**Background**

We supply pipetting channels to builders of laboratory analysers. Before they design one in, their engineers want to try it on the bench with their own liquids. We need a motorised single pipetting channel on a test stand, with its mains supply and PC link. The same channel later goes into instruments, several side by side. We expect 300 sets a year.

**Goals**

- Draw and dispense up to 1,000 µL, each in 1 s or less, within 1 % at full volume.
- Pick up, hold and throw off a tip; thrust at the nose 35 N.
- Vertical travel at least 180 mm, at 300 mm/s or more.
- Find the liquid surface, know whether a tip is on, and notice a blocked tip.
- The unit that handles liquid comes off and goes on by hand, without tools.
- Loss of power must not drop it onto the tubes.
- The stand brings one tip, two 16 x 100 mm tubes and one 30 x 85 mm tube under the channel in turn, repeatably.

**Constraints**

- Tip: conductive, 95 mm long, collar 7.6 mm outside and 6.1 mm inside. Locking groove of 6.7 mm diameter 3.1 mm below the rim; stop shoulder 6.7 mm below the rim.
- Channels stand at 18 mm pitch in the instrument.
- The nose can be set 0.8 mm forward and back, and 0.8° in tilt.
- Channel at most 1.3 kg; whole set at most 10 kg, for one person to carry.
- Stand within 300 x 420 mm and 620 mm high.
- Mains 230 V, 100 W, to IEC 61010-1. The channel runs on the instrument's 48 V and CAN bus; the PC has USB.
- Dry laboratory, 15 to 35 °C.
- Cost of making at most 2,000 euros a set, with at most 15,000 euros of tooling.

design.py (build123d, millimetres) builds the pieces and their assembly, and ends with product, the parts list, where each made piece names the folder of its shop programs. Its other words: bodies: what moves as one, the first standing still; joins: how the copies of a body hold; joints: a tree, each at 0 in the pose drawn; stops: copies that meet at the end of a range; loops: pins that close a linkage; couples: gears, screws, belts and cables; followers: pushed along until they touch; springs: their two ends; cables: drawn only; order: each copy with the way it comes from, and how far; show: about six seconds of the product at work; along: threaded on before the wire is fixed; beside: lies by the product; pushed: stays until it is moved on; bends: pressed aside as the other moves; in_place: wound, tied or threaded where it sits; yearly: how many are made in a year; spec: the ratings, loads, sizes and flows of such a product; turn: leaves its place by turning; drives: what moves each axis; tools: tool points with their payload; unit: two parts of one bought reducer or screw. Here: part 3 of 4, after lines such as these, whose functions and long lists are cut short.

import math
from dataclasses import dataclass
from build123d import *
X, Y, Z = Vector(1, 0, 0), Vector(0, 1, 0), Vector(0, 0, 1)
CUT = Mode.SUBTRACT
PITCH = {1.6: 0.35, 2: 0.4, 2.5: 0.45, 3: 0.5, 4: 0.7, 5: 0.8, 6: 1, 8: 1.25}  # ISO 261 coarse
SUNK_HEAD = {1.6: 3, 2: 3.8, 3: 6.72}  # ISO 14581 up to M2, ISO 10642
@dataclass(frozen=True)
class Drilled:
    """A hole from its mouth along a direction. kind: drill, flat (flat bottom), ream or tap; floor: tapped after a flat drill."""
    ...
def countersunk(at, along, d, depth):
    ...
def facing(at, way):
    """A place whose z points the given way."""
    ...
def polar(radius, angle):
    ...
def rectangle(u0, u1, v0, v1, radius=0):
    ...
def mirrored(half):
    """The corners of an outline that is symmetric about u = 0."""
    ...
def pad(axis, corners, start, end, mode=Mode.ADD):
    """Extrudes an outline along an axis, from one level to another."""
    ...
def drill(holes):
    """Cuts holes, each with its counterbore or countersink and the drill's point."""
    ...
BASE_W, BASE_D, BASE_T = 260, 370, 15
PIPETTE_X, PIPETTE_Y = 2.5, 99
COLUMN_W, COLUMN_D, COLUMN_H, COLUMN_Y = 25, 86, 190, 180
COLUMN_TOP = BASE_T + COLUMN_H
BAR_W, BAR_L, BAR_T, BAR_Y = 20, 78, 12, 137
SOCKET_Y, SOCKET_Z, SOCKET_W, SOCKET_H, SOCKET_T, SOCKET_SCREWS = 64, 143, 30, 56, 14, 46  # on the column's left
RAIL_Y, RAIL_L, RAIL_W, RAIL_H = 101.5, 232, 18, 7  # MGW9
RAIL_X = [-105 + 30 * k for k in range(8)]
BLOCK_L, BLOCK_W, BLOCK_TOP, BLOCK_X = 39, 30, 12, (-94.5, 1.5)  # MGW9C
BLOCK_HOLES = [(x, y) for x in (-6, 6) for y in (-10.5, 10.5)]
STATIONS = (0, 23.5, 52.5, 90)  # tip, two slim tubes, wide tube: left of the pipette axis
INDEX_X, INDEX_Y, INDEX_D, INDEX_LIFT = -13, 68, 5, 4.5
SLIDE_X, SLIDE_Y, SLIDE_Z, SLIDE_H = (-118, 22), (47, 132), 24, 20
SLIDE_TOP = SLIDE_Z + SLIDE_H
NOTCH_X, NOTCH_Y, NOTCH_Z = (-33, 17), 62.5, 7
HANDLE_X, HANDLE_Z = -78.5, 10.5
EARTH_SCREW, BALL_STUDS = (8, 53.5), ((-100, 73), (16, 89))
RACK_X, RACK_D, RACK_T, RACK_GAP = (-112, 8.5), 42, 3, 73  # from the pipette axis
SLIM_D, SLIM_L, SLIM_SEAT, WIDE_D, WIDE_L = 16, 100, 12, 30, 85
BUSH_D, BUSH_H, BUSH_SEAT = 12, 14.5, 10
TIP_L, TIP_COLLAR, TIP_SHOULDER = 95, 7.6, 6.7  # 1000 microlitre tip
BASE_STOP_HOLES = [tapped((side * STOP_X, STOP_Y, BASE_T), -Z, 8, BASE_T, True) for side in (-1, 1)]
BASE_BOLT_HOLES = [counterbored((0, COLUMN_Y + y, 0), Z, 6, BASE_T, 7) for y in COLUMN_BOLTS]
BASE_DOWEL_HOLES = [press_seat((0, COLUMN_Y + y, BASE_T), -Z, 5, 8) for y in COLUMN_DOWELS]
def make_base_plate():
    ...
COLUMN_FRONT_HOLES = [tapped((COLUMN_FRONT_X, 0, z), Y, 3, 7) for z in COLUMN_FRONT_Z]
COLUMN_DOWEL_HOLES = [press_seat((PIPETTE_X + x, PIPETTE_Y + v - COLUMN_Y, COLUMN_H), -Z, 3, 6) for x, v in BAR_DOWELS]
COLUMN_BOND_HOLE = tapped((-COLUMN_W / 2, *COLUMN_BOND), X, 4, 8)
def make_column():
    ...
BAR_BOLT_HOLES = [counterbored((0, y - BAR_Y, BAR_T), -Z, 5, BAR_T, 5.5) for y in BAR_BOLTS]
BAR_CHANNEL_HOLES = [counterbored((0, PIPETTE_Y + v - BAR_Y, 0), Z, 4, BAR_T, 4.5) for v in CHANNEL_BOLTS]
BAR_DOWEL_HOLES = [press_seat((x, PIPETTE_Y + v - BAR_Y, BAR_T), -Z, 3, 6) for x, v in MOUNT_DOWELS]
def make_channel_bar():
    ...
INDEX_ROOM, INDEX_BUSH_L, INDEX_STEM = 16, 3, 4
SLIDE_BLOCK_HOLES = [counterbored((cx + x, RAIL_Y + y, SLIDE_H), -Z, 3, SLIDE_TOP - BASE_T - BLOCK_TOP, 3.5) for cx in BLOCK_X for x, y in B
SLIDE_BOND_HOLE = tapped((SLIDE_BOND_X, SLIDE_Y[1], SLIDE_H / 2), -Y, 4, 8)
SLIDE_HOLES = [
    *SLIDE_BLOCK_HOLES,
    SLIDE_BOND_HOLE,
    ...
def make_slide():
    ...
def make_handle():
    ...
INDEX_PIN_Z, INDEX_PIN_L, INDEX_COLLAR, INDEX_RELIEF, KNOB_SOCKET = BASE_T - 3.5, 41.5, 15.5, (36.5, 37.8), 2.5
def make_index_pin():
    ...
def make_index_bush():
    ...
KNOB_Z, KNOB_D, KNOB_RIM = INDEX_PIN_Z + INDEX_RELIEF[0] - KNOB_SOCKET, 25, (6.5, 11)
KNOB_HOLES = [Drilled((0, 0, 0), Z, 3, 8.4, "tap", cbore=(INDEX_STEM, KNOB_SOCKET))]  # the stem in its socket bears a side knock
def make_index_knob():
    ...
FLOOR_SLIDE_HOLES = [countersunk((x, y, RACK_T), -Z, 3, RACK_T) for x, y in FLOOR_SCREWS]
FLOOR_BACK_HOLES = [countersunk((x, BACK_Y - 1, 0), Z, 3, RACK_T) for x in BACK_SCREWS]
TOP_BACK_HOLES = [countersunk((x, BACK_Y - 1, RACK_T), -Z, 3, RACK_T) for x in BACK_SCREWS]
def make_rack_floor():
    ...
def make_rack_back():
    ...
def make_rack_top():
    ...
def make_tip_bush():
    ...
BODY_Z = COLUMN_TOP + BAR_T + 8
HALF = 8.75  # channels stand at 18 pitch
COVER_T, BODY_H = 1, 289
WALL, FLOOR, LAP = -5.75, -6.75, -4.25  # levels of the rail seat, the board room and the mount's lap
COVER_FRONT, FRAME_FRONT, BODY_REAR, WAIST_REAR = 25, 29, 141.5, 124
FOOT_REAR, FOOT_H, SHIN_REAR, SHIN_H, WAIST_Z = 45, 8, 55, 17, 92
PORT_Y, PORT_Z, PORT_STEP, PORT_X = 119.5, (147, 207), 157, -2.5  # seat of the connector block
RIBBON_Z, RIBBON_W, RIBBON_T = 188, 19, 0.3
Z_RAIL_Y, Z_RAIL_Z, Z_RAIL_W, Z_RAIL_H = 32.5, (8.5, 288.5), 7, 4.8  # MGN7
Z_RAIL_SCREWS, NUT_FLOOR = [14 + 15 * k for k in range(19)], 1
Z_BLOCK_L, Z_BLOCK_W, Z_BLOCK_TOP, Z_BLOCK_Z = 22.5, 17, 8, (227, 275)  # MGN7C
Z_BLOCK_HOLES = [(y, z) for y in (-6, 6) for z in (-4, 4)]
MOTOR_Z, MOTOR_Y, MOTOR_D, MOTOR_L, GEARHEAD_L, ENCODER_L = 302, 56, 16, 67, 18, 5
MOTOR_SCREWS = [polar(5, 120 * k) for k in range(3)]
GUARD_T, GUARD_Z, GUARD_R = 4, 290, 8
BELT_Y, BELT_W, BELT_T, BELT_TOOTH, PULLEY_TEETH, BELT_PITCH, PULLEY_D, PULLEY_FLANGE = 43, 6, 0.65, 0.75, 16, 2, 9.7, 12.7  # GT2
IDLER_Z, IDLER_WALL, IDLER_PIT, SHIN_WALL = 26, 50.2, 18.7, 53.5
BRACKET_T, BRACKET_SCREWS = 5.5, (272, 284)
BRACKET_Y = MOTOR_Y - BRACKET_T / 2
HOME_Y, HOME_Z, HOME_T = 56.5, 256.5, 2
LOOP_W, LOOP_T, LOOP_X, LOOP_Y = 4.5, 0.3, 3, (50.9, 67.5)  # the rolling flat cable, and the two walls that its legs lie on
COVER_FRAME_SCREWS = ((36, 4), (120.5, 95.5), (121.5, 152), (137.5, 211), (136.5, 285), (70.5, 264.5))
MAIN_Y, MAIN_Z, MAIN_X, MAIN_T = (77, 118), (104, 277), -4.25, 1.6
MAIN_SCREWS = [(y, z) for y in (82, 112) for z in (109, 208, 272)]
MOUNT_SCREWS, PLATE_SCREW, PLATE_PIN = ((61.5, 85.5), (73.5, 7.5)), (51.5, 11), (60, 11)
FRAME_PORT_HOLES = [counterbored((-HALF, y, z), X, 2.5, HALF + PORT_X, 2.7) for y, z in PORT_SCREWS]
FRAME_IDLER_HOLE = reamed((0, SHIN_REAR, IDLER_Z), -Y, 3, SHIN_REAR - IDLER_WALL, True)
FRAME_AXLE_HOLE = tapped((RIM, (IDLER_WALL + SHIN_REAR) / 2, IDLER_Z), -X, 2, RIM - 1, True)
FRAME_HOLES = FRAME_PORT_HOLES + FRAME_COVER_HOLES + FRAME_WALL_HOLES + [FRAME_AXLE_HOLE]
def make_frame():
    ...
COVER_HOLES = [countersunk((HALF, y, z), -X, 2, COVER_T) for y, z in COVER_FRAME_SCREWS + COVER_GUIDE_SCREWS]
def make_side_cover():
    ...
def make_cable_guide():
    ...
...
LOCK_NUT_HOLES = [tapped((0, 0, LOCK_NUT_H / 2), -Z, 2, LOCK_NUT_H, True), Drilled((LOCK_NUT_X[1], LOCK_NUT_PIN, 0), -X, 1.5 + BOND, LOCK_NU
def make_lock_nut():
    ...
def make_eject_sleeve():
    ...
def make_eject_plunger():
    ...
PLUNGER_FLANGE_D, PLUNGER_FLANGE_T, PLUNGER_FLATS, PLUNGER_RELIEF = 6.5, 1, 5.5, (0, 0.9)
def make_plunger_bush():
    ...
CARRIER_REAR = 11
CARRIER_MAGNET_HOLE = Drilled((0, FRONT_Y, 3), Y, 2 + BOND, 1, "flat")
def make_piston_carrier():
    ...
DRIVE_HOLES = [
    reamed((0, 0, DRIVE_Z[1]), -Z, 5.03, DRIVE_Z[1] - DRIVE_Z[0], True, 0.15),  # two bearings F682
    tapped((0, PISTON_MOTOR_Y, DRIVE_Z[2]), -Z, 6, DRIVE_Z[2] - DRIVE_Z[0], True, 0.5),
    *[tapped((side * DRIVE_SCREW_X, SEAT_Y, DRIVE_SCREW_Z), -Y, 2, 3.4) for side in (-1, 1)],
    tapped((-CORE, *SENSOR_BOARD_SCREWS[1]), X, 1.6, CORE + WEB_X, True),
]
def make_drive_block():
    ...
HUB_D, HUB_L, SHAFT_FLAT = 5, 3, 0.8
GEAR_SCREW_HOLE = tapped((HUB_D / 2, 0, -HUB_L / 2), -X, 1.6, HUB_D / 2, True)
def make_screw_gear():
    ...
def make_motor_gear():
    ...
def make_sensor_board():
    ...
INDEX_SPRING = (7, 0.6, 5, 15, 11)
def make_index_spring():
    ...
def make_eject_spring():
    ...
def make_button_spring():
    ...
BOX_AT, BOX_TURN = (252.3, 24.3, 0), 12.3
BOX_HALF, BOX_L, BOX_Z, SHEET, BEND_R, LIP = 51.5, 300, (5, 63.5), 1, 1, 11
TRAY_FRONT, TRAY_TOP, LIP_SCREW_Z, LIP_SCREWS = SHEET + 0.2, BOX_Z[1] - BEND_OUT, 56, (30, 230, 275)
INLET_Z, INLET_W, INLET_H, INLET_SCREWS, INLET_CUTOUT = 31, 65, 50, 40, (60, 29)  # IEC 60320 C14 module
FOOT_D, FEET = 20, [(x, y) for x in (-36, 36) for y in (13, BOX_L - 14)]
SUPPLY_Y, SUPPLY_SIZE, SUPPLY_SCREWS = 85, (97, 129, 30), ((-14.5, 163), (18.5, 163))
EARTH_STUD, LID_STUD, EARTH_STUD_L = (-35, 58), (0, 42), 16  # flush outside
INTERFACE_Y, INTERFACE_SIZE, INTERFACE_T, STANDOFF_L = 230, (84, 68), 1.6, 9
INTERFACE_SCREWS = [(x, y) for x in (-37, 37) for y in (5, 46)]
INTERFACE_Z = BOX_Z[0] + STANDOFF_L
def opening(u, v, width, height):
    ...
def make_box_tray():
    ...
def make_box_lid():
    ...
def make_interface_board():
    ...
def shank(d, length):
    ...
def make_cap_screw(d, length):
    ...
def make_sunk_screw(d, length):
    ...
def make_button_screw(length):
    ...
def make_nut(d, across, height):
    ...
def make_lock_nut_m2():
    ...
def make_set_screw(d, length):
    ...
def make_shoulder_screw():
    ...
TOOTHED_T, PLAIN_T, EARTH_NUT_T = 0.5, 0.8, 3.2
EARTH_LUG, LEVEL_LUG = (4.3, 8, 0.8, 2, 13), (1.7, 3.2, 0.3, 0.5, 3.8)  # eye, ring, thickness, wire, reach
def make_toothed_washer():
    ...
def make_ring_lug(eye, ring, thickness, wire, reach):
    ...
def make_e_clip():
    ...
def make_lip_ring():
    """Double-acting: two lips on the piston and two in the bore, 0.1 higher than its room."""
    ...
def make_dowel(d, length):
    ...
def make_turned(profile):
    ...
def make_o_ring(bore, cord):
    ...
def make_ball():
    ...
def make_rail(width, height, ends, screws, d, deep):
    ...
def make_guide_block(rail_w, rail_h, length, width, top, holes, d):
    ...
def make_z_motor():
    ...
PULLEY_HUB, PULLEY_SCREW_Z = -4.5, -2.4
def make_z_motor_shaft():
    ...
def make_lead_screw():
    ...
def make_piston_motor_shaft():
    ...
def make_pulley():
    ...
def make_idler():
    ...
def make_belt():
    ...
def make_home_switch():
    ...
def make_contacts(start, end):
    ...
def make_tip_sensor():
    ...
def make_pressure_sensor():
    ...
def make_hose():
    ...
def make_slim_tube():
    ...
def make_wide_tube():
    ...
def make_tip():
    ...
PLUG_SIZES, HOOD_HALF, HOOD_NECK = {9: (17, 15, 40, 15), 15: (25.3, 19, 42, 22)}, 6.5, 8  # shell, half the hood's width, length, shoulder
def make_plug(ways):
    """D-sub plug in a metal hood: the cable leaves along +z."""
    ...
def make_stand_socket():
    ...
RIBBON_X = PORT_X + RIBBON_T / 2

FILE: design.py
RIBBON_END = (-COLUMN_W / 2 - PIPETTE_X - 10, COLUMN_Y + SOCKET_Y - PIPETTE_Y, BASE_T + SOCKET_Z + SOCKET_H / 2 - BODY_Z)
RIBBON_WAY = [  # middle of the flat cable, and the way its width points
    ((RIBBON_X, 146, RIBBON_Z), (0, 0, 1)), ((1, 168, 188), (0, 0, 1)), ((1, 192, 187), (0, 0, 1)), ((-16, 203, 185), (0, 0, 1)), ((-36, 191, 180), (-0.2, 0, 1)),
    ((-52, 166, 172), (-0.6, 0, 0.8)), ((-63, 142, 154), (-1, 0, 0.4)), ((-64, 128, 128), (-1, 0, 0)), ((-58, 125, 98), (-1, 0, 0)), ((-46, 129, 60), (-1, -0.2, 0)),
    ((-34, 137, 22), (-1, -1, 0)), ((-27, 143, -10), (-0.3, -1, 0)), (RIBBON_END, (0, -1, 0)),
]


def make_flat_cable():
    with BuildPart() as ribbon:
        middle = Edge.make_spline([Vector(point) for point, _ in RIBBON_WAY], tangents=(Y, -Z))
        ahead = [middle.tangent_at(Vector(point)) for point, _ in RIBBON_WAY]
        planes = [Plane(point, x_dir=Vector(wide) - t * t.dot(Vector(wide)), z_dir=t) for (point, wide), t in zip(RIBBON_WAY, ahead)]
        rims = [Edge.make_spline([plane.from_local_coords(corner) for plane in planes], parameters=list(range(len(planes))))
                for corner in rectangle(-RIBBON_W / 2, RIBBON_W / 2, -RIBBON_T / 2, RIBBON_T / 2)]
        sides = [Face.make_surface_from_curves(rim, other) for rim, other in zip(rims, rims[1:] + rims[:1])]
        add(Solid(Shell(sides + [Face(Wire.make_polygon([rim @ end for rim in rims])) for end in (0, 1)])))
        pad("Y", rectangle(PORT_X, PORT_X + RIBBON_T, RIBBON_Z - RIBBON_W / 2, RIBBON_Z + RIBBON_W / 2), MAIN_Y[1] - 4, RIBBON_WAY[0][0][1])
    return ribbon.part


def make_ribbon_socket():
    with BuildPart() as socket:
        pad("X", rectangle(MAIN_Y[1] - 6, MAIN_Y[1], RIBBON_Z - RIBBON_W / 2 - 2, RIBBON_Z + RIBBON_W / 2 + 2), MAIN_X + MAIN_T, MAIN_X + MAIN_T + 2)
        pad("Y", rectangle(PORT_X + 0.01, PORT_X + RIBBON_T - 0.01, RIBBON_Z - RIBBON_W / 2, RIBBON_Z + RIBBON_W / 2), MAIN_Y[1] - 4, MAIN_Y[1], CUT)
    return socket.part


INLET_FLANGE, INLET_DEEP = 3, 32
CLINCH_NUT = [(3, -0.9), (4.2, -0.9), (4.2, 0), (6.3, 0), (6.3, 1.5), (3, 1.5)]


def make_mains_inlet():
    half, high = INLET_W / 2, INLET_H / 2
    with BuildPart() as inlet:  # on the panel y = 0
        pad("Y", mirrored([(0, -high - 0.5, 6), (half, -15, 3), (half, 15, 3), (0, high + 0.5, 6)]), -INLET_FLANGE, 0)
        pad("Y", rectangle(-30.5, 30.5, -14, 14, 3), -5, -INLET_FLANGE)
        pad("Y", opening(0, 0, INLET_CUTOUT[0] - 0.4, INLET_CUTOUT[1] - 0.4), 0, INLET_DEEP)
        pad("Y", [(-10, -12, 2), (-10, 12, 2), (-21, 12), (-26.5, 6.5), (-26.5, -6.5), (-21, -12)], -5, 12, CUT)
        for x, z in ((-16, -7), (-16, 7), (-20.5, 0)):
            pad("Y", rectangle(x - 2, x + 2, z - 1, z + 1), -3, 12)
        pad("Y", rectangle(-8.5, 3.5, -12.5, 12.5, 1), -5.6, -5)  # fuse drawer
        pad("Y", rectangle(5.5, 27.5, -12, 12, 1), -6.2, -5)
        pad("Z", [(8, -6.2), (8, -9.5), (16.5, -7.5), (25, -7), (25, -6.2)], -9, 9)  # rocker
        drill([countersunk((0, -INLET_FLANGE, side * INLET_SCREWS / 2), Y, 3, INLET_FLANGE) for side in (-1, 1)])
    return inlet.part


def make_power_supply():
    width, length, height = SUPPLY_SIZE
    with BuildPart() as supply:
        pad("X", [(0, 0), (length, 0), (length, height), (14, height), (14, 18), (0, 18)], -width / 2, width / 2)
        drill([Drilled((x, y - SUPPLY_Y, 0), Z, 3, 4, "flat") for x, y in SUPPLY_SCREWS])
    return supply.part


# Places of the sub-assemblies
COLUMN = Pos(0, COLUMN_Y, BASE_T)
BAR = Pos(PIPETTE_X, BAR_Y, COLUMN_TOP)
SOCKET = COLUMN * Location(Plane((-COLUMN_W / 2, SOCKET_Y, SOCKET_Z), x_dir=-Y, z_dir=-X))
SLIDE = Pos(0, 0, SLIDE_Z)
INDEX = Pos(INDEX_X, INDEX_Y, 0)
RACK = Pos(PIPETTE_X, PIPETTE_Y, SLIDE_TOP)
RACK_TOP = RACK * Pos(0, 0, RACK_T + RACK_GAP)
BODY = Pos(PIPETTE_X, PIPETTE_Y, BODY_Z)
Z_RAIL = BODY * Location(Plane((WALL, Z_RAIL_Y, 0), x_dir=Z, z_dir=X))
Z_MOTOR = BODY * facing((0, MOTOR_Y, MOTOR_Z), Y)
PULLEY = BODY * facing((0, BELT_Y, MOTOR_Z), Y)
IDLER = BODY * facing((0, BELT_Y, IDLER_Z), Y)
HEAD = BODY * Pos(0, 0, HEAD_Z)
PISTON_MOTOR = HEAD * Pos(0, PISTON_MOTOR_Y, DRIVE_Z[2] + MOTOR_NUT_T)
LOCK_MOTOR = HEAD * Pos(0, LOCK_MOTOR_Y, LOCK_MOTOR_Z)
LOCK_ARM = HEAD * Pos(0, 0, ROD_Z - ARM_T)
EJECT_ARM = HEAD * Pos(0, 0, EJECT_Z[1] - ARM_T)
PISTON = HEAD * Pos(0, 0, CARRIER_Z + CARRIER_H - NUT_L - PISTON_L)

SCREW_BEARINGS = [HEAD * facing((0, 0, DRIVE_Z[0]), Z), HEAD * facing((0, 0, DRIVE_Z[1] + FLANGE_LIFT), -Z), HEAD * facing((0, LOCK_MOTOR_Y, THRUST_Z[0]), Z)]
FRONT_CHEEK, REAR_CHEEK = BODY * facing((0, CHEEK_Y + CHEEK_T - FRONT_BEARING[1], MOTOR_Z), Y), BODY * facing(BRACKET_BORE.at, Y)
CAP_SEATS = [HEAD * Pos(0, 0, BLOCK_Z[1]) * hole.seat for hole in CAP_HOLES]
LEVEL_LUG_PLACE = CAP_SEATS[0] * Rot(0, 0, 220)
BOX = Pos(BOX_AT) * Rot(0, 0, BOX_TURN)
EARTH_PLACES = [BOX * facing((*EARTH_STUD, BOX_Z[0]), Z), BOX * facing((*LID_STUD, BOX_Z[1]), -Z)]
# On each earth stud a toothed washer bites the sheet, and the lug lies under a plain washer, a toothed one and the nut. A second such stack on the tray's stud takes the other two lugs
LUG_T = EARTH_LUG[2]
FIRST_LUG = SHEET + TOOTHED_T
SECOND_LUG = FIRST_LUG + LUG_T + PLAIN_T + TOOTHED_T + EARTH_NUT_T
EARTH_STACKS = [place * Pos(0, 0, z) for place, z in ((EARTH_PLACES[0], FIRST_LUG + LUG_T), (EARTH_PLACES[1], FIRST_LUG + LUG_T), (EARTH_PLACES[0], SECOND_LUG + 2 * LUG_T))]
EARTH_LUGS = [EARTH_PLACES[stud] * Pos(0, 0, z) * Rot(0, 0, angle) for stud, z, angle in ((0, FIRST_LUG, 0), (1, FIRST_LUG, 210), (0, SECOND_LUG, 110), (0, SECOND_LUG + LUG_T, 50))]
BOND_PLACES = [SLIDE * SLIDE_BOND_HOLE.seat, COLUMN * COLUMN_BOND_HOLE.seat]
BOND_LUGS = [BOND_PLACES[screw] * Pos(0, 0, TOOTHED_T + k * LUG_T) * Rot(0, 0, angle) for screw, k, angle in ((0, 0, 180), (1, 0, 180), (1, 1, -60))]
LIP_PLACES = [(side, y) for side in (-1, 1) for y in LIP_SCREWS]
on_edge = lambda roll: Pos(0, 0, Vector(HOOD_HALF, PLUG_SIZES[15][1]).dot(Vector(*polar(1, roll)))) * Rot(-90, 0, 0) * Rot(0, 0, -roll)
STAND_PLUG = Pos(-3.5, 0, BASE_T) * Rot(2, 0, 0) * Pos(0, -17, 0) * on_edge(50)
BOX_PLUG = Pos(178, -18, 0) * Rot(0, 0, -4) * on_edge(17)
BRANCH_PLUG = Pos(49, 165, BASE_T + HOOD_HALF) * Rot(0, 0, -98) * Rot(-90, 0, 0)
SLIM_SINK = SLIM_D / 2 - math.sqrt(SLIM_D**2 - SLIM_SEAT**2) / 2

if __name__ == "__main__":
    z_block_holes = [(z, y) for y, z in Z_BLOCK_HOLES]
    assembly = Compound(children=[
        Location() * make_base_plate(),  # Base plate-1
        COLUMN * make_column(),  # Column-1
        *[Pos(hole.at) * Pos(0, 0, -hole.depth) * make_dowel(5, 14) for hole in BASE_DOWEL_HOLES],  # Column dowel
        *[hole.seat * make_cap_screw(6, 20) for hole in BASE_BOLT_HOLES],  # Column bolt
        *[COLUMN * hole.seat * make_button_screw(6) for hole in COLUMN_FRONT_HOLES],  # Column screw
        BAR * make_channel_bar(),  # Channel bar-1
        *[BAR * hole.seat * make_cap_screw(5, 16) for hole in BAR_BOLT_HOLES],  # Bar bolt
        *[COLUMN * Pos(hole.at) * Pos(0, 0, -hole.depth) * make_dowel(3, 10) for hole in COLUMN_DOWEL_HOLES],  # Bar dowel
        *[BAR * Pos(hole.at) * Pos(0, 0, -hole.depth) * make_dowel(3, 10) for hole in BAR_DOWEL_HOLES],  # Mount dowel
        *[BAR * hole.seat * make_cap_screw(4, 14) for hole in BAR_CHANNEL_HOLES],  # Channel screw
        SOCKET * make_stand_socket(),  # Stand socket-1
        *[SOCKET * Pos(0, side * SOCKET_SCREWS / 2, SOCKET_T - 3.5) * make_cap_screw(3, 16) for side in (-1, 1)],  # Socket screw
        Pos(0, RAIL_Y, BASE_T) * make_rail(RAIL_W, RAIL_H, (-RAIL_L / 2, RAIL_L / 2), RAIL_X, 3, 4.5),  # Rack rail-1
        *[Pos(x, RAIL_Y, BASE_T + RAIL_H - 4.5) * make_cap_screw(3, 8) for x in RAIL_X],  # Rack rail screw
        *[Pos(x, RAIL_Y, BASE_T) * make_guide_block(RAIL_W, RAIL_H, BLOCK_L, BLOCK_W, BLOCK_TOP, BLOCK_HOLES, 3) for x in BLOCK_X],  # Rack block
        *[hole.seat * make_cap_screw(8, 12) for hole in BASE_STOP_HOLES],  # Stop screw
        SLIDE * make_slide(),  # Slide-1
        *[SLIDE * hole.seat * make_cap_screw(3, 16) for hole in SLIDE_BLOCK_HOLES],  # Slide screw
        SLIDE * facing((HANDLE_X, SLIDE_Y[0], HANDLE_Z), -Y) * make_handle(),  # Handle-1
        SLIDE * Pos(*EARTH_SCREW, NOTCH_Z) * make_cap_screw(4, 6),  # Earthing screw-1
        *[place * make_toothed_washer() for place in BOND_PLACES],  # Bonding washer
        *[place * make_ring_lug(*EARTH_LUG) for place in BOND_LUGS],  # Bonding lug
        *[place * Pos(0, 0, TOOTHED_T + lugs * LUG_T) * make_cap_screw(4, 8) for lugs, place in enumerate(BOND_PLACES, 1)],  # Bonding screw
        *[Pos(x, y, SLIDE_TOP) * tube(9, 4.3, 0.8) for x, y in BALL_STUDS],  # Stud washer
        *[Pos(x, y, SLIDE_TOP + 0.8) * make_turned([*shank(4, 7), (4, 0), (6, 0), (6, 0.8), (3, 1.2), (3, 2.4), (5.2, 2.4, 1), (5.2, 6.6, 2.5), (0, 6.6)]) for x, y in BALL_STUDS],  # Ball stud
        INDEX * Pos(0, 0, INDEX_PIN_Z) * make_index_pin(),  # Index pin-1
        INDEX * SLIDE * make_index_bush(),  # Index bush-1
        INDEX * SLIDE * Pos(0, 0, INDEX_ROOM - INDEX_SPRING[4]) * make_index_spring(),  # Index spring-1
        INDEX * Pos(0, 0, KNOB_Z) * make_index_knob(),  # Index knob-1
        RACK * make_rack_floor(),  # Rack floor-1
        RACK * Pos(0, 0, RACK_T) * make_rack_back(),  # Rack back-1
        RACK_TOP * make_rack_top(),  # Rack top-1
        *[RACK * hole.seat * make_sunk_screw(3, 8) for hole in FLOOR_SLIDE_HOLES + FLOOR_BACK_HOLES],  # Floor screw
        *[RACK_TOP * hole.seat * make_sunk_screw(3, 8) for hole in TOP_BACK_HOLES],  # Top screw
        RACK_TOP * Pos(0, 0, RACK_T) * make_tip_bush(),  # Tip bush-1
        RACK_TOP * Pos(0, 0, RACK_T + BUSH_H) * make_tip(),  # Tip-1
        *[RACK * Pos(-station, 0, RACK_T - SLIM_SINK) * make_slim_tube() for station in STATIONS[1:3]],  # Slim tube
        RACK * Pos(-STATIONS[3], 0, RACK_T) * make_wide_tube(),  # Wide tube-1
        BODY * make_mount(),  # Mount-1
        BODY * make_clamp_plate(),  # Clamp plate-1
        *[BODY * facing((HALF - 2.7, y, z), X) * make_cap_screw(2.5, 14) for y, z in (*MOUNT_SCREWS, PLATE_SCREW)],  # Mount screw
        BODY * facing((-HALF, *PLATE_PIN), X) * make_dowel(2, 16),  # Plate pin-1
        BODY * make_frame(),  # Frame-1
        BODY * make_side_cover(),  # Side cover-1
        BODY * make_cable_guide(),  # Cable guide-1
        BODY * make_cable_clamp(),  # Cable clamp-1
        *[BODY * hole.seat * make_cap_screw(2, 6) for hole in CABLE_CLAMP_HOLES],  # Cable clamp screw
        *[BODY * hole.seat * make_sunk_screw(2, 5) for hole in COVER_HOLES[:len(COVER_FRAME_SCREWS)]],  # Cover screw
        *[BODY * hole.seat * make_sunk_screw(2, 3) for hole in COVER_HOLES[len(COVER_FRAME_SCREWS):]],  # Guide screw
        BODY * make_connector_block(),  # Connector block-1
        *[BODY * hole.seat * make_cap_screw(2.5, 10) for hole in FRAME_PORT_HOLES],  # Connector screw
        BODY * make_flat_cable(),  # Flat cable-1
        BODY * make_ribbon_socket(),  # Ribbon socket-1
        BODY * Location(Plane((MAIN_X, MAIN_Y[0], MAIN_Z[0]), x_dir=Y, z_dir=X)) * make_main_board(),  # Main board-1
        *[BODY * facing((MAIN_X + MAIN_T, y, z), X) * make_cap_screw(2.5, 5) for y, z in MAIN_SCREWS],  # Main board screw
        BODY * make_home_switch(),  # Home switch-1
        BODY * facing((WALL + HOME_T, HOME_Y, HOME_Z - 8), X) * make_cap_screw(2, 5),  # Switch screw-1
        Z_RAIL * make_rail(Z_RAIL_W, Z_RAIL_H, Z_RAIL_Z, Z_RAIL_SCREWS, 2, 2.3),  # Z rail-1
        *[Z_RAIL * Pos(z, 0, Z_RAIL_H - 2.3) * make_cap_screw(2, 5) for z in Z_RAIL_SCREWS],  # Z rail screw
        *[Z_RAIL * Pos(z, 0, -NUT_FLOOR) * Rot(180, 0, 0) * make_nut(2, 4, 1.6) for z in Z_RAIL_SCREWS[:2]],  # Z rail nut
        *[Z_RAIL * Pos(z, 0, 0) * make_guide_block(Z_RAIL_W, Z_RAIL_H, Z_BLOCK_L, Z_BLOCK_W, Z_BLOCK_TOP, z_block_holes, 2) for z in Z_BLOCK_Z],  # Z block
        *[BODY * Pos(4.75, FRAME_FRONT + GUARD_T / 2, z) * make_dowel(4, 3) for z in (FOOT_H, CARRIAGE_TOP)],  # Buffer
        BODY * make_motor_bracket(),  # Motor bracket-1
        *[BODY * facing((BRACKET_X, BRACKET_Y, z), X) * make_cap_screw(2, 6) for z in BRACKET_SCREWS],  # Bracket screw
        BODY * Pos(JACK_X, BRACKET_Y, BODY_H + 12) * make_set_screw(2, 12),  # Jack screw-1
        BODY * make_bearing_cheek(),  # Bearing cheek-1
        *[BODY * hole.seat * make_sunk_screw(2, 5) for hole in BRACKET_CHEEK_HOLES],  # Cheek screw
        FRONT_CHEEK * tube(FRONT_BEARING[0], 4.6, FRONT_BEARING[1]),  # Front bearing outer-1
        FRONT_CHEEK * tube(4.5, 3, FRONT_BEARING[1]),  # Front bearing inner-1
        REAR_CHEEK * tube(REAR_BEARING[0], 4.1, REAR_BEARING[1]),  # Rear bearing outer-1
        REAR_CHEEK * tube(4, 3, REAR_BEARING[1]),  # Rear bearing inner-1
        Z_MOTOR * make_z_motor(),  # Z motor-1
        Z_MOTOR * Pos(0, 0, MOTOR_L) * make_turned([(0, 0), (MOTOR_D, 0), (MOTOR_D, ENCODER_L, 1), (0, ENCODER_L)]),  # Z encoder-1
        Z_MOTOR * make_z_motor_shaft(),  # Z motor shaft-1
        *[BODY * hole.seat * make_sunk_screw(1.6, 8) for hole in BRACKET_MOTOR_HOLES],  # Z motor screw
        PULLEY * make_pulley(),  # Pulley-1
        PULLEY * facing((5.2, 0, PULLEY_SCREW_Z), X) * make_set_screw(3, 4),  # Pulley set screw-1
        BODY * make_belt(),  # Belt-1
        IDLER * make_idler(),  # Idler-1
        IDLER * Pos(0, 0, -IDLER_HUB) * tube(4.3, 3, BELT_W + 2 * IDLER_HUB),  # Idler bearing inner-1
        IDLER * Pos(0, 0, BELT_W + IDLER_HUB) * tube(4.3, 3.1, IDLER_WALL - BELT_Y - BELT_W - IDLER_HUB),  # Idler spacer-1
        IDLER * make_idler_axle(),  # Idler axle-1
        IDLER * Pos(0, 0, -IDLER_HUB - 0.6) * make_e_clip(),  # Idler clip-1
        BODY * facing((AXLE_D / 2 + 6, *FRAME_AXLE_HOLE.at[1:]), X) * make_set_screw(2, 6),  # Axle screw-1
        BODY * make_carriage(),  # Carriage-1
        *[BODY * hole.seat * make_cap_screw(2, 5) for hole in CARRIAGE_BLOCK_HOLES + CARRIAGE_CLAMP_HOLES],  # Carriage screw
        BODY * make_belt_clamp(),  # Belt clamp-1
        BODY * make_cable_arm(),  # Cable arm-1
        *[BODY * hole.seat * make_sunk_screw(1.6, 6) for hole in CABLE_ARM_HOLES[:2]],  # Cable arm screw
        BODY * facing(HOME_MAGNET_HOLE.at, X) * make_dowel(2, 1),  # Magnet-1
        HEAD * facing((DOCK_PIN[0], DOCK_REAR, DOCK_PIN[1]), -Y) * make_dowel(3, 6),  # Dock pin-1
        HEAD * CHASSIS_STUD_HOLE.seat * make_turned([*shank(2, 4), (2, 0), (STUD_D, 0), (STUD_D, STUD_L), (STUD_HEAD[0], STUD_L), (STUD_HEAD[0], STUD_L + STUD_HEAD[1], 0.3), (0, STUD_L + STUD_HEAD[1])]),  # Dock stud-1
        HEAD * Pos(0, 0, CONTACT_Z) * make_contacts(DOCK_Y, DOCK_REAR + 1),  # Spring contacts-1
        HEAD * Pos(0, 0, CONTACT_Z) * make_contacts(FACE_Y + 1, DOCK_Y),  # Contact pads-1
        HEAD * facing((0, DOCK_Y, POT_Z), -Y) * make_turned([(0, 0), (POT_D, 0), (POT_D, POT_L, 0.5), (0, POT_L)]),  # Dock magnet-1
        HEAD * facing((0, DOCK_Y + KEEPER_SEAT.depth, POT_Z), -Y) * make_turned([(0, 0), (POT_D, 0), (POT_D, KEEPER_T), (0, KEEPER_T)]),  # Magnet keeper-1
        HEAD * make_chassis(),  # Chassis-1
        HEAD * make_flex_guide(),  # Flex guide-1
        HEAD * FLEX_GUIDE_HOLE.seat * make_sunk_screw(1.6, 4),  # Flex guide screw-1
        HEAD * make_block_insulator(),  # Block insulator-1
        *[HEAD * hole.seat * make_turned(SHOULDER_WASHER) for hole in CHASSIS_BLOCK_HOLES],  # Shoulder washer
        HEAD * make_housing(),  # Housing-1
        *[HEAD * hole.seat * make_shoulder_screw() for hole in CHASSIS_HOUSING_HOLES],  # Housing screw
        HEAD * make_release_button(),  # Release button-1
        HEAD * facing((-8, PIVOT_Y, PIVOT_Z), X) * make_dowel(2, 16),  # Button pin-1
        HEAD * facing((0, LEG_Y, BUTTON_SPRING_Z), Y) * make_button_spring(),  # Button spring-1
        HEAD * make_cylinder_block(),  # Cylinder block-1
        *[HEAD * hole.seat * Pos(0, 0, WASHER_T) * tube(5, 2.2, FLAT_WASHER_T) for hole in CHASSIS_BLOCK_HOLES],  # Block washer
        *[HEAD * hole.seat * Pos(0, 0, WASHER_T + FLAT_WASHER_T) * tube(5, 2.2, SPRING_WASHER_T) for hole in CHASSIS_BLOCK_HOLES],  # Spring washer
        *[HEAD * hole.seat * Pos(0, 0, WASHER_T + FLAT_WASHER_T + SPRING_WASHER_T) * make_cap_screw(2, 8) for hole in CHASSIS_BLOCK_HOLES],  # Cylinder block screw
        HEAD * Pos(0, 0, CYLINDER_Z[0]) * make_cylinder(),  # Cylinder-1
        HEAD * Pos(0, 0, CYLINDER_Z[0]) * make_air_tube(),  # Air tube-1
        HEAD * Pos(0, 0, BLOCK_Z[1] - GUIDE_BUSH_L - SEAL_ROOM - 0.05) * make_lip_ring(),  # Piston seal-1
        HEAD * Pos(0, 0, BLOCK_Z[1] - GUIDE_BUSH_L) * make_piston_bush(),  # Piston bush-1
        HEAD * Pos(0, 0, BLOCK_Z[1]) * make_seal_cap(),  # Seal cap-1
        LEVEL_LUG_PLACE * make_ring_lug(*LEVEL_LUG),  # Level lug-1
        *[seat * Pos(0, 0, lug) * make_cap_screw(1.6, 4) for seat, lug in zip(CAP_SEATS, (LEVEL_LUG[2], 0))],  # Seal cap screw
        HEAD * facing((AIR_X, FRONT_Y + AIR_PORT_HOLES[0].depth, AIR_Z), -Y) * make_port_tube(),  # Port tube-1
        HEAD * make_hose(),  # Hose-1
        HEAD * Pos(0, 0, NOSE_Z) * make_stop_disc(),  # Stop disc-1
        HEAD * Pos(0, 0, NOSE_Z + 1.15) * make_o_ring(3.5, 1.1),  # Tip seal-1
        HEAD * Pos(0, 0, NOSE_Z + sum(DISC_RELIEF) / 2) * make_o_ring(2.3, 0.5),  # Stem seal-1
        HEAD * Pos(0, 0, CAGE_Z) * make_ball_cage(),  # Ball cage-1
        *[HEAD * Pos(*polar(BALL_R, 360 * k / BALLS), BALL_Z) * make_ball() for k in range(BALLS)],  # Ball
        HEAD * Pos(0, 0, WEDGE_Z) * make_wedge_ring(),  # Wedge ring-1
        HEAD * Pos(0, 0, SLEEVE_Z[0]) * make_lock_sleeve(),  # Lock sleeve-1
        LOCK_ARM * make_lock_arm(),  # Lock arm-1
        LOCK_ARM * LOCK_ARM_HOLES[1].seat * make_sunk_screw(1.6, 6),  # Lock arm screw-1
        HEAD * Pos(0, ROD_Y, ROD_Z) * make_lock_rod(),  # Lock rod-1
        *[HEAD * facing((LEVER_X + LEVER_T, LEVER_Y - reach, LEVER_Z), -X) * make_dowel(1.5, 4) for reach in (ROD_ARM, NUT_ARM)],  # Link pin
        HEAD * facing((LEVER_X, LEVER_Y, LEVER_Z), X) * make_lock_lever(),  # Lock lever-1
        HEAD * facing((LEVER_X - 0.1, LEVER_Y, LEVER_Z), X) * make_lever_pin(),  # Lever pin-1
        HEAD * Pos(0, LOCK_MOTOR_Y, LEVER_Z) * make_lock_nut(),  # Lock nut-1
        LOCK_MOTOR * make_turned([(2.05, -4), (4, -4), (4, 0), (6, 0), (6, 26), (0, 26), (0, 2), (2.05, 2)]),  # Lock motor-1
        LOCK_MOTOR * make_turned([*shank(2, LOCK_MOTOR_Z - 0.5), (2, 1.95), (0, 1.95)]),  # Lock screw-1
        HEAD * Pos(0, 0, EJECT_Z[0]) * make_eject_sleeve(),  # Eject sleeve-1
        EJECT_ARM * make_eject_arm(),  # Eject arm-1
        EJECT_ARM * EJECT_ARM_HOLES[1].seat * make_cap_screw(1.6, 6),  # Eject arm screw-1
        HEAD * Pos(0, EJECT_Y, EJECT_Z[1]) * make_eject_plunger(),  # Eject plunger-1
        HEAD * Pos(0, EJECT_Y, BLOCK_Z[0]) * make_plunger_bush(),  # Plunger bush-1
        HEAD * Pos(0, EJECT_Y, BLOCK_Z[0] + PLUNGER_BUSH_L) * tube(*EJECT_BUFFER),  # Eject buffer-1
        HEAD * Pos(0, EJECT_Y, EJECT_SPRING_Z[0]) * make_eject_spring(),  # Eject spring-1
        HEAD * make_tip_sensor(),  # Tip sensor-1
        PISTON * make_piston(),  # Piston-1
        PISTON * make_piston_plug(),  # Piston plug-1
        PISTON * Pos(0, 0, -RING_L) * make_guide_ring(),  # Guide ring-1
        HEAD * Pos(0, 0, CARRIER_Z) * make_piston_carrier(),  # Piston carrier-1
        HEAD * facing((0, CARRIER_REAR - 6, CARRIER_PIN_Z), Y) * make_dowel(3, 10),  # Carrier pin-1
        HEAD * Pos(0, 0, CARRIER_Z) * facing(CARRIER_MAGNET_HOLE.at, Y) * make_dowel(2, 1),  # Magnet-2
        HEAD * Pos(0, 0, CARRIER_Z + CARRIER_H - NUT_L) * tube(NUT_D, 3, NUT_L),  # Lead nut-1
        HEAD * Pos(0, 0, GEAR_Z) * make_lead_screw(),  # Lead screw-1
        HEAD * Pos(0, 0, GEAR_Z) * make_screw_gear(),  # Screw gear-1
        HEAD * Pos(0, 0, DRIVE_Z[2] + FLANGE_LIFT) * make_lock_nut_m2(),  # Lead screw nut-1
        HEAD * facing((0, LOCK_MOTOR_Y, THRUST_Z[0] - 0.8), -Z) * make_lock_nut_m2(),  # Lock screw nut-1
        *[place * make_turned([(3.1, -0.6), (6.1, -0.6), (6.1, 0), (5, 0), (5, 1.7), (3.1, 1.7)]) for place in SCREW_BEARINGS],  # Screw bearing outer
        *[place * make_turned([(2, -0.8), (3, -0.8), (3, 1.7), (2, 1.7)]) for place in SCREW_BEARINGS],  # Screw bearing inner
        HEAD * Pos(0, 0, DRIVE_Z[0] + 1.7) * tube(3, 2.1, 2.1 + FLANGE_LIFT),  # Screw spacer-1
        HEAD * make_drive_block(),  # Drive block-1
        *[HEAD * hole.seat * make_cap_screw(2, 6) for hole in CHASSIS_DRIVE_HOLES],  # Drive block screw

        PISTON_MOTOR * make_turned([(2.05, -6), (6, -6), (6, 0), (10, 0), (10, PISTON_MOTOR_L), (0, PISTON_MOTOR_L), (0, 3), (2.05, 3)]),  # Piston motor-1
        PISTON_MOTOR * Pos(0, 0, -MOTOR_NUT_T) * make_nut(6, 8, MOTOR_NUT_T),  # Motor nut-1
        PISTON_MOTOR * make_piston_motor_shaft(),  # Piston motor shaft-1
        HEAD * Pos(0, PISTON_MOTOR_Y, GEAR_Z) * make_motor_gear(),  # Motor gear-1
        *[HEAD * facing((SHAFT_FLAT + 2, y, GEAR_Z - HUB_L / 2), X) * make_set_screw(1.6, 2) for y in (0, PISTON_MOTOR_Y)],  # Gear screw
        HEAD * Location(Plane((WEB_X, SENSOR_BOARD_Y[0], SENSOR_BOARD_Z[0]), x_dir=Y, z_dir=X)) * make_sensor_board(),  # Sensor board-1
        *[HEAD * facing((WEB_X + SENSOR_BOARD_T, y, z), X) * make_cap_screw(1.6, 2.5) for y, z in SENSOR_BOARD_SCREWS],  # Sensor board screw
        HEAD * make_pressure_sensor(),  # Pressure sensor-1
        BOX * make_box_tray(),  # Box tray-1
        BOX * make_box_lid(),  # Box lid-1
        *[BOX * Pos(x, y, BOX_Z[0]) * make_turned([(0, -BOX_Z[0]), (FOOT_D - 3, -BOX_Z[0]), (FOOT_D, 0), (0, 0)]) for x, y in FEET],  # Foot
        *[BOX * facing((side * (BOX_HALF - SHEET), y, LIP_SCREW_Z), -side * X) * make_turned(CLINCH_NUT) for side, y in LIP_PLACES],  # Clinch nut
        *[BOX * facing((0, y, INLET_Z + side * INLET_SCREWS / 2), Y) * make_turned(CLINCH_NUT) for side, y in ((-1, 2 * SHEET), (1, SHEET))],  # Clinch nut
        *[BOX * facing((side * (BOX_HALF + SHEET), y, LIP_SCREW_Z), side * X) * make_button_screw(5) for side, y in LIP_PLACES],  # Lid screw
        BOX * Pos(0, 0, INLET_Z) * make_mains_inlet(),  # Mains inlet-1
        *[BOX * facing((0, -INLET_FLANGE, INLET_Z + side * INLET_SCREWS / 2), -Y) * make_sunk_screw(3, 8) for side in (-1, 1)],  # Inlet screw
        BOX * Pos(0, SUPPLY_Y, BOX_Z[0] + SHEET) * make_power_supply(),  # Power supply-1
        *[BOX * facing((x, y, BOX_Z[0]), -Z) * make_button_screw(4) for x, y in SUPPLY_SCREWS],  # Supply screw
        *[place * make_turned([(0, 0), (4, 0), (4, EARTH_STUD_L - 0.5), (3.1, EARTH_STUD_L), (0, EARTH_STUD_L)]) for place in EARTH_PLACES],  # Earth stud
        *[place * Pos(0, 0, SHEET) * make_toothed_washer() for place in EARTH_PLACES],  # Contact washer
        *[place * make_ring_lug(*EARTH_LUG) for place in EARTH_LUGS],  # Earth lug
        *[place * tube(9, 4.3, PLAIN_T) for place in EARTH_STACKS],  # Earth washer
        *[place * Pos(0, 0, PLAIN_T) * make_toothed_washer() for place in EARTH_STACKS],  # Lock washer
        *[place * Pos(0, 0, PLAIN_T + TOOTHED_T) * make_nut(4, 7, EARTH_NUT_T) for place in EARTH_STACKS],  # Earth nut
        *[BOX * Pos(x, INTERFACE_Y + y, BOX_Z[0]) * tube(4.2, 3, STANDOFF_L) for x, y in INTERFACE_SCREWS],  # Standoff
        BOX * Pos(0, INTERFACE_Y, INTERFACE_Z) * make_interface_board(),  # Interface board-1
        *[BOX * Pos(x, INTERFACE_Y + y, INTERFACE_Z + INTERFACE_T) * make_button_screw(6) for x, y in INTERFACE_SCREWS],  # Interface screw
        *[place * make_plug(15) for place in (STAND_PLUG, BOX_PLUG)],  # Plug
        BRANCH_PLUG * make_plug(9),  # Branch plug-1
    ])


def at(place, *point):
    """A point of a sub-assembly in the product's frame."""
    return [round(v, 3) for v in (place * Pos(*point)).position]


def way(place, *direction):
    return [round(b - a, 3) for a, b in zip(at(place, 0, 0, 0), at(place, *direction))]


def each(name, last, first=1):
    return [f"{name}-{k}" for k in range(first, last + 1)]


def one(*names):
    return [f"{name}-1" for name in names]


def made(name, material, finish, **more):
    return {name: {"folder": name.lower().replace(" ", "_"), "material": material, "finish": finish, **more}}


def bought(name, what, finish=None, **more):
    return {name: {"bought": what, **({"finish": finish} if finish else {}), **more}}


def thread(male, d, start, end, pitch=0):
    return {"male": male, "d": d, "pitch": pitch or PITCH[d], "from": list(start), "to": list(end)}


def threads_of(holes):
    return [thread(False, h.d, h.at, Vector(h.at) + h.along * h.depth, h.pitch) for h in holes if h.kind == "tap"]


def torx_screw(name, d, length, finish="stainless steel"):
    return bought(name, f"countersunk screw ISO 14581 M{d}x{length}", finish, material="stainless steel 304", threads=[thread(True, d, (0, 0, (d - SUNK_HEAD[d]) / 2), (0, 0, -length))])


def put(copies, direction, travel, **more):
    return {"put": one(copies) if isinstance(copies, str) and copies[0] != "@" else [copies] if isinstance(copies, str) else copies, "from": list(direction), "travel": travel, **more}


def group(name, first, *steps):
    return {"group": name, "steps": [{"put": one(first) if isinstance(first, str) else first}, *steps]}


def joint(name, kind, on, moves, point, axis, reach=None, **more):
    return {"name": name, "type": kind, "on": on, "moves": moves, "at": point, "axis": list(axis), **({"range": reach} if reach else {}), **more}


def carrying(lift):
    """The head with the tip on its nose, so far above the tip's seat."""
    return {"z": PICK + SEATED + lift, "tip": lift}


def lug_end(body, place, lug=EARTH_LUG, toward=1):
    """Where a lead leaves a ring lug's barrel, or with toward = -1 enters it."""
    _, _, thickness, wire, reach = lug
    return body, at(place, 0.75 * reach, 0, thickness + wire / 2), way(place, toward, 0, 0)


def earth_stack(k, up):
    return [put([f"{name}-{k}"], up, 18) for name in ("Earth washer", "Lock washer", "Earth nut")]


def cable(d, finish, *points):
    return {"d": d, "finish": finish, "through": [list(point) for point in points]}


ALU, STEEL, FREE_STEEL, BRASS = "aluminium 6061-T6", "stainless steel 304", "stainless steel 303", "brass C360"
BLACK, BRIGHT = "#161618 anodised", "stainless steel"
RACK_GUIDE, Z_GUIDE = "linear guide MGW9C, rail 232, two blocks", "linear guide MGN7C, preloaded, rail 280, two blocks"
Z_MOTOR_NAME = "brushless gear motor 16 mm, 48 V 20 W, 11 mNm, planetary 21:1, with encoder"
PISTON_MOTOR_NAME = "brushless gear motor 10 mm, 9 V 4 W, 2.2 mNm, planetary 4:1, with encoder"
LOCK_MOTOR_NAME = "DC gear motor 6 mm, 9 V 0.3 W, planetary 64:1, with encoder and M2 screw"
LEAD_SCREW_NAME, SCREW_BEARING_NAME = "lead screw 3 x 1 with preloaded nut", "flanged ball bearing F682, extended inner ring"
IDLER_NAME = "toothed idler GT2, 16 teeth, flanged, on two ball bearings, bore 3"
BOX_X, BOX_Y = Vector(way(BOX, 1, 0, 0)), Vector(way(BOX, 0, 1, 0))
LEVER_SWING = math.degrees(math.asin(LOCK_STROKE / ROD_ARM))
NUT_STROKE = LOCK_STROKE * NUT_ARM / ROD_ARM
PICK = SLIDE_TOP + 2 * RACK_T + RACK_GAP + BUSH_H - (BODY_Z + HEAD_Z + EJECT_Z[0])  # the eject sleeve meets the tip
SEATED = EJECT_Z[0] - NOSE_Z - DISC_SHOULDER - TIP_SHOULDER  # and then the stop disc its shoulder
TIP_LIFT = 110  # the tip clears the tubes
UNDER_BLOCKS = [f"Z rail screw-{k}" for k, z in enumerate(Z_RAIL_SCREWS, 1) if z > Z_BLOCK_Z[0] - Z_BLOCK_L]
TIP_CLAMPED = 0.81  # the balls have drawn the tip home; the rest of the lock's stroke gives them 0.13 more, for their dents and the tips' scatter
LOOP_BEND = (LOOP_Y[1] - LOOP_Y[0] - LOOP_T) / 2
BOARD_TOP, SENSOR_TOP = MAIN_X + MAIN_T, WEB_X + SENSOR_BOARD_T

product = {
    "name": "Pipetting channel on its starter-kit stand",
    "yearly": 300,
    "pieces": {
        **made("Base plate", ALU, BLACK), **made("Column", ALU, BLACK), **made("Channel bar", ALU, "aluminium"),
        **made("Slide", ALU, BLACK, threads=threads_of(SLIDE_HOLES)),
        **made("Handle", FREE_STEEL, BRIGHT, threads=[thread(True, 5, (0, 0, -2), (0, 0, -9))]),
        **made("Index pin", FREE_STEEL, BRIGHT, threads=[thread(True, 3, (0, 0, INDEX_RELIEF[1]), (0, 0, INDEX_PIN_L))]),
        **made("Index bush", BRASS, "brass"), **made("Index spring", STEEL, BRIGHT),
        **made("Index knob", ALU, BLACK, threads=threads_of(KNOB_HOLES)),
        **made("Rack floor", ALU, "aluminium"), **made("Rack back", ALU, BLACK), **made("Rack top", ALU, BLACK), **made("Tip bush", ALU, BLACK),
        **made("Mount", ALU, BLACK), **made("Clamp plate", ALU, BLACK),
        **made("Frame", ALU, BLACK, threads=threads_of(FRAME_HOLES + [FRAME_IDLER_HOLE])),
        **made("Side cover", STEEL, "brushed stainless steel"), **made("Cable guide", ALU, BLACK), **made("Connector block", "acetal (POM)", "black plastic"),
        **made("Main board", "FR4", "green plastic"), **made("Motor bracket", "aluminium 7075-T6", "aluminium"), **made("Cable clamp", ALU, "aluminium"),
        **made("Idler axle", "alloy steel 42CrMo4", "blackened steel"),
        **made("Carriage", ALU, BLACK), **made("Belt clamp", ALU, "aluminium"), **made("Cable arm", ALU, "aluminium"),
        **made("Chassis", ALU, BLACK), **made("Housing", "PC-ABS", "black plastic"), **made("Release button", ALU, "#16307a anodised"), **made("Button spring", STEEL, BRIGHT),
        **made("Block insulator", "phenolic laminate", "brown plastic"), **made("Cylinder block", ALU, BLACK, threads=threads_of(CYLINDER_BLOCK_HOLES + [LOCK_MOTOR_HOLE] + BLOCK_TOP_THREADS)), **made("Cylinder", STEEL, BRIGHT),
        **made("Air tube", FREE_STEEL, BRIGHT, threads=threads_of(AIR_TUBE_HOLES)), **made("Seal cap", STEEL, BRIGHT), **made("Piston bush", "acetal (POM)", "black plastic"), **made("Port tube", STEEL, BRIGHT),
        **made("Stop disc", "titanium grade 2", "titanium", threads=[thread(True, 3, (0, 0, DISC_RELIEF[1]), (0, 0, DISC_THREAD_END), STEM_PITCH)]),
        **made("Ball cage", STEEL, BRIGHT, set=True), **made("Wedge ring", "bearing steel 100Cr6", "blackened steel"), **made("Lock sleeve", STEEL, BRIGHT), **made("Lock arm", ALU, BLACK),
        **made("Lock rod", FREE_STEEL, BRIGHT), **made("Lock lever", "stainless steel 420", BRIGHT), **made("Lever pin", FREE_STEEL, BRIGHT),
        **made("Lock nut", BRASS, "brass", threads=threads_of(LOCK_NUT_HOLES)),
        **made("Eject sleeve", ALU, BLACK), **made("Eject arm", ALU, BLACK), **made("Eject plunger", BRASS, "brass"),
        **made("Plunger bush", FREE_STEEL, BRIGHT, threads=[thread(True, PLUNGER_SEAT, (0, 0, PLUNGER_RELIEF[1]), (0, 0, PLUNGER_BUSH_L), PLUNGER_PITCH)]), **made("Eject spring", STEEL, BRIGHT),
        **made("Piston", STEEL, BRIGHT), **made("Piston plug", FREE_STEEL, BRIGHT), **made("Piston carrier", "phenolic laminate", "brown plastic"),
        **made("Drive block", ALU, BLACK, threads=threads_of(DRIVE_HOLES)),
        **made("Screw gear", FREE_STEEL, BRIGHT, threads=threads_of([GEAR_SCREW_HOLE])), **made("Motor gear", BRASS, "brass", threads=threads_of([GEAR_SCREW_HOLE])),
        **made("Sensor board", "FR4", "green plastic"),
        **made("Box tray", STEEL, "brushed stainless steel"), **made("Box lid", STEEL, "brushed stainless steel"), **made("Interface board", "FR4", "green plastic"),
        **made("Bearing cheek", "aluminium 7075-T6", "aluminium"), **made("Flex guide", ALU, BLACK), **made("Guide ring", "PTFE", "white plastic"),
        **{name: {"bought": size, **({"finish": BRIGHT} if size.startswith("ISO") else {})} for size, names in {
            "ISO4762 M1.6x2.5": ["Sensor board screw"], "ISO4762 M1.6x4": ["Seal cap screw"], "ISO4762 M1.6x6": ["Eject arm screw"],
            "ISO4762 M2x5": ["Z rail screw", "Carriage screw", "Switch screw"], "ISO4762 M2x6": ["Bracket screw", "Drive block screw", "Cable clamp screw"], "ISO4762 M2x8": ["Cylinder block screw"],
            "ISO4762 M2.5x5": ["Main board screw"], "ISO4762 M2.5x10": ["Connector screw"], "ISO4762 M2.5x14": ["Mount screw"],
            "ISO4762 M3x8": ["Rack rail screw"], "ISO4762 M3x16": ["Slide screw", "Socket screw"], "ISO4762 M4x6": ["Earthing screw"], "ISO4762 M4x8": ["Bonding screw"], "ISO4762 M4x14": ["Channel screw"],
            "ISO4762 M5x16": ["Bar bolt"], "ISO4762 M6x20": ["Column bolt"], "ISO4762 M8x12": ["Stop screw"],
            "ISO7380 M3x4": ["Supply screw"], "ISO7380 M3x5": ["Lid screw"], "ISO7380 M3x6": ["Column screw", "Interface screw"], "ISO10642 M3x8": ["Floor screw"], "ISO4026 M3x4": ["Pulley set screw"],
            "ISO4026 M1.6x2": ["Gear screw"], "ISO4026 M2x6": ["Axle screw"], "ISO4026 M2x12": ["Jack screw"], "ISO7089 M2": ["Block washer"],
            "ISO4032 M2": ["Z rail nut"], "ISO10511 M2": ["Lead screw nut", "Lock screw nut"], "ISO4032 M4": ["Earth nut"], "ISO7089 M4": ["Stud washer", "Earth washer"],
            "ISO2338 2x16": ["Button pin", "Plate pin"], "ISO2338 3x6": ["Dock pin"], "ISO2338 3x10": ["Carrier pin", "Bar dowel", "Mount dowel"], "ISO2338 5x14": ["Column dowel"],
            "BALL 1": ["Ball"], "MAGNET 2x1": ["Magnet"], "DIN6799 2.3": ["Idler clip"],
            "FOOT 20x5": ["Foot"],
        }.items() for name in names},
        # The box's self-clinching parts are of the hardened kind that is sold for stainless sheet
        **{name: {"bought": size, "finish": BRIGHT, "material": "stainless steel 420"} for name, size in (("Clinch nut", "CLINCH M3"), ("Standoff", "STANDOFF M3x9"), ("Earth stud", "STUD M4x16"))},
        **bought("Top screw", "ISO10642 M3x8", "blackened steel"), **bought("Inlet screw", "ISO10642 M3x8", "blackened steel"),
        **torx_screw("Cover screw", 2, 5), **torx_screw("Z motor screw", 1.6, 8), **torx_screw("Guide screw", 2, 3), **torx_screw("Cheek screw", 2, 5),
        **torx_screw("Flex guide screw", 1.6, 4), **torx_screw("Lock arm screw", 1.6, 6), **torx_screw("Cable arm screw", 1.6, 6),
        **bought("Housing screw", "low-head shoulder screw 2 x 1.5, M1.6, with nylon patch", "blackened steel", material=FREE_STEEL, threads=[thread(True, 1.6, (0, 0, 0), (0, 0, -2.5))]),
        **{name: {"bought": "toothed lock washer DIN 6798 A M4", "finish": BRIGHT, "material": "stainless spring steel 301"} for name in ("Contact washer", "Lock washer", "Bonding washer")},
        **{name: {"bought": f"crimp ring terminal {size}, tinned", "finish": "nickel", "material": "copper"} for name, size in (("Earth lug", "M4"), ("Bonding lug", "M4"), ("Level lug", "M1.6"))},
        **bought("Eject buffer", "polyurethane buffer washer 3.1 x 4.3 x 1.5, 90 Shore A", "black rubber", material="TPU"),
        **bought("Link pin", "hardened dowel pin ISO 8734 1.5 x 4", BRIGHT, material="stainless steel 420"),
        **bought("Dock stud", "low-head shoulder screw 3 x 2.5, M2", BRIGHT, material=FREE_STEEL, threads=[thread(True, 2, (0, 0, 0), (0, 0, -4))]),
        **bought("Motor nut", "panel nut M6 x 0.5, 8 across, 1.5 thick", "brass", material=BRASS, threads=[thread(False, 6, (0, 0, 0), (0, 0, MOTOR_NUT_T), 0.5)]),
        **bought("Spring washer", "conical spring washer DIN 6796 M2", BRIGHT, material="stainless spring steel 301"),
        **bought("Piston seal", "double-acting lip ring 4.6 x 6 x 1.5", "black rubber", material="rubber EPDM"), **bought("Tip seal", "ORING 3.5x1.1", "#b5442e rubber", material="silicone"),
        **bought("Ball stud", "ball stud M4, 5 mm ball", BRIGHT, material=STEEL, threads=[thread(True, 4, (0, 0, 0), (0, 0, -7))]),
        **bought("Stem seal", "ORING 2.3x0.5", "black rubber", material="rubber EPDM"), **bought("Shoulder washer", "insulating shoulder washer M2, flange 6, sleeve 3 x 2.4", "brown plastic", material="phenolic laminate"),
        **bought("Dock magnet", "neodymium pot magnet 10 x 4.5, 25 N", "nickel", grams=2.5), **bought("Magnet keeper", "steel keeper disc 10 x 2", "nickel", material="mild steel S235"),
        **bought("Idler", IDLER_NAME, BLACK, grams=2), **bought("Idler bearing inner", IDLER_NAME, BRIGHT, grams=0.4), **bought("Idler spacer", "shim ring 3.1 x 4.3 x 0.5", BRIGHT, material=STEEL),
        **{f"{place} bearing {ring}": {"bought": f"ball bearing {size}", "finish": BRIGHT, "material": "bearing steel 100Cr6"} for place, size in (("Front", "693"), ("Rear", "MR63")) for ring in ("outer", "inner")},
        **bought("Screw spacer", "spacer ring 2.1 x 3 x 2.3", BRIGHT, material=STEEL),
        **bought("Rack rail", RACK_GUIDE, BRIGHT, material="stainless steel 420", grams=210),
        **bought("Rack block", RACK_GUIDE, BRIGHT, material="stainless steel 420", grams=40, threads=[thread(False, 3, (x, y, BLOCK_TOP), (x, y, BLOCK_TOP - 3.5)) for x, y in BLOCK_HOLES]),
        **bought("Z rail", Z_GUIDE, BRIGHT, material="stainless steel 420", grams=62),
        **bought("Z block", Z_GUIDE, BRIGHT, material="stainless steel 420", grams=10, threads=[thread(False, 2, (z, y, Z_BLOCK_TOP), (z, y, Z_BLOCK_TOP - 2.8)) for y, z in Z_BLOCK_HOLES]),
        **bought("Buffer", "self-adhesive rubber buffer 4 x 3", "black rubber", material="rubber NBR"),
        **bought("Z motor", Z_MOTOR_NAME, BRIGHT, grams=70, threads=[thread(False, 1.6, (x, y, 0), (x, y, 3.5)) for x, y in MOTOR_SCREWS]),
        **bought("Z motor shaft", Z_MOTOR_NAME, BRIGHT, grams=1.5), **bought("Z encoder", Z_MOTOR_NAME, "black plastic", grams=5),
        **bought("Pulley", "timing pulley GT2, 16 teeth, bore 3", "aluminium", material=ALU, threads=[thread(False, 3, (PULLEY_FLANGE / 2, 0, PULLEY_SCREW_Z), (1.5, 0, PULLEY_SCREW_Z))]),
        **bought("Belt", "toothed belt GT2, 6 wide, 584 long", "black rubber", material="TPU", grams=5, flexible=True),
        **bought("Home switch", "Hall switch 3.3 V with lead", "black plastic", grams=1),
        **bought("Spring contacts", "plug connector with spring contacts, 8 ways, 2 A", "black plastic", grams=0.5), **bought("Contact pads", "socket connector with contact pads, 8 ways, 2 A", "black plastic", grams=0.5),
        **bought("Flat cable", "flat flexible cable, 18 ways at 1 mm", "white plastic", material="PET", grams=5, flexible=True),
        **bought("Ribbon socket", "push-in socket for flat cable, 18 ways at 1 mm", "#e6dcc0 plastic", grams=0.4),
        **bought("Stand socket", "D-sub 15 socket with flat-cable adapter", "black plastic", grams=25),
        **bought("Piston motor", PISTON_MOTOR_NAME, BRIGHT, grams=15, threads=[thread(True, 6, (0, 0, 0), (0, 0, -6), 0.5)]), **bought("Piston motor shaft", PISTON_MOTOR_NAME, BRIGHT, grams=0.4),
        **bought("Lock motor", LOCK_MOTOR_NAME, BRIGHT, grams=4.5, threads=[thread(True, 4, (0, 0, 0), (0, 0, -4), 0.5)]),
        **bought("Lock screw", LOCK_MOTOR_NAME, BRIGHT, grams=0.4, threads=[thread(True, 2, (0, 0, -LOCK_SHELF_T), (0, 0, 0.5 - LOCK_MOTOR_Z))]),
        **bought("Lead screw", LEAD_SCREW_NAME, BRIGHT, material=FREE_STEEL, threads=[thread(True, 2, (0, 0, 9.3), (0, 0, 13.5))]), **bought("Lead nut", LEAD_SCREW_NAME, "black plastic", material="PPS-GF40"),
        **bought("Screw bearing outer", SCREW_BEARING_NAME, BRIGHT, material="stainless steel 420"), **bought("Screw bearing inner", SCREW_BEARING_NAME, BRIGHT, material="stainless steel 420"),
        **bought("Pressure sensor", "pressure sensor, 3.3 V, I2C, with barb", "black plastic", grams=0.4), **bought("Tip sensor", "reflective light barrier 3.3 V with lead", "black plastic", grams=0.1),
        **bought("Hose", "silicone hose 1.2 x 2.4", "clear", material="silicone", tube=2.5),
        **bought("Tip", "pipette tip 1000 uL, conductive", "black plastic", material="PP", prop=True),
        **bought("Slim tube", "test tube 16 x 100", "clear", material="PP", prop=True), **bought("Wide tube", "screw-neck tube 30 x 85", "clear", material="PP", prop=True),
        **bought("Mains inlet", "IEC C14 inlet 250 V 4 A with fuse T 2 A in its drawer and two-pole rocker switch", "black plastic", grams=45),
        **bought("Power supply", "enclosed power supply 230 V to 48 V 2.3 A", "aluminium", grams=340, threads=[thread(False, 3, (x, y - SUPPLY_Y, 0), (x, y - SUPPLY_Y, 4)) for x, y in SUPPLY_SCREWS]),
        **bought("Plug", "D-sub 15 plug in metal hood", "nickel", grams=55), **bought("Branch plug", "D-sub 9 plug in metal hood", "nickel", grams=40),
    },
    "bodies": {
        "stand": one("Base plate"),
        "rack": one("Slide", "Handle", "Earthing screw", "Index bush", "Index spring", "Rack floor", "Rack back", "Rack top", "Tip bush", "Wide tube", "Bonding washer", "Bonding lug", "Bonding screw")
        + each("Rack block", 2) + each("Slide screw", 8) + each("Stud washer", 2) + each("Ball stud", 2) + each("Floor screw", 4) + each("Top screw", 2) + each("Slim tube", 2),
        "index pin": one("Index pin", "Index knob"),
        "tip": one("Tip"),
        "body": one("Frame", "Clamp plate", "Plate pin", "Side cover", "Cable guide", "Connector block", "Flat cable", "Ribbon socket", "Main board", "Home switch", "Switch screw", "Z rail", "Motor bracket", "Z motor", "Z encoder", "Belt",
                    "Idler spacer", "Idler axle", "Idler bearing inner", "Idler clip", "Axle screw", "Jack screw", "Front bearing outer", "Rear bearing outer", "Cable clamp", "Bearing cheek")
        + each("Mount screw", 3) + each("Cover screw", 6) + each("Guide screw", 4) + each("Connector screw", 2) + each("Main board screw", 6) + each("Z rail screw", 19) + each("Z rail nut", 2)
        + each("Buffer", 2) + each("Bracket screw", 2) + each("Z motor screw", 3) + each("Cable clamp screw", 2) + each("Cheek screw", 2),
        "pulley": one("Z motor shaft", "Pulley", "Pulley set screw", "Front bearing inner", "Rear bearing inner"),
        "idler": one("Idler"),
        "carriage": one("Carriage", "Belt clamp", "Magnet", "Spring contacts", "Magnet keeper", "Dock pin", "Cable arm") + each("Z block", 2) + each("Carriage screw", 10) + each("Cable arm screw", 2),
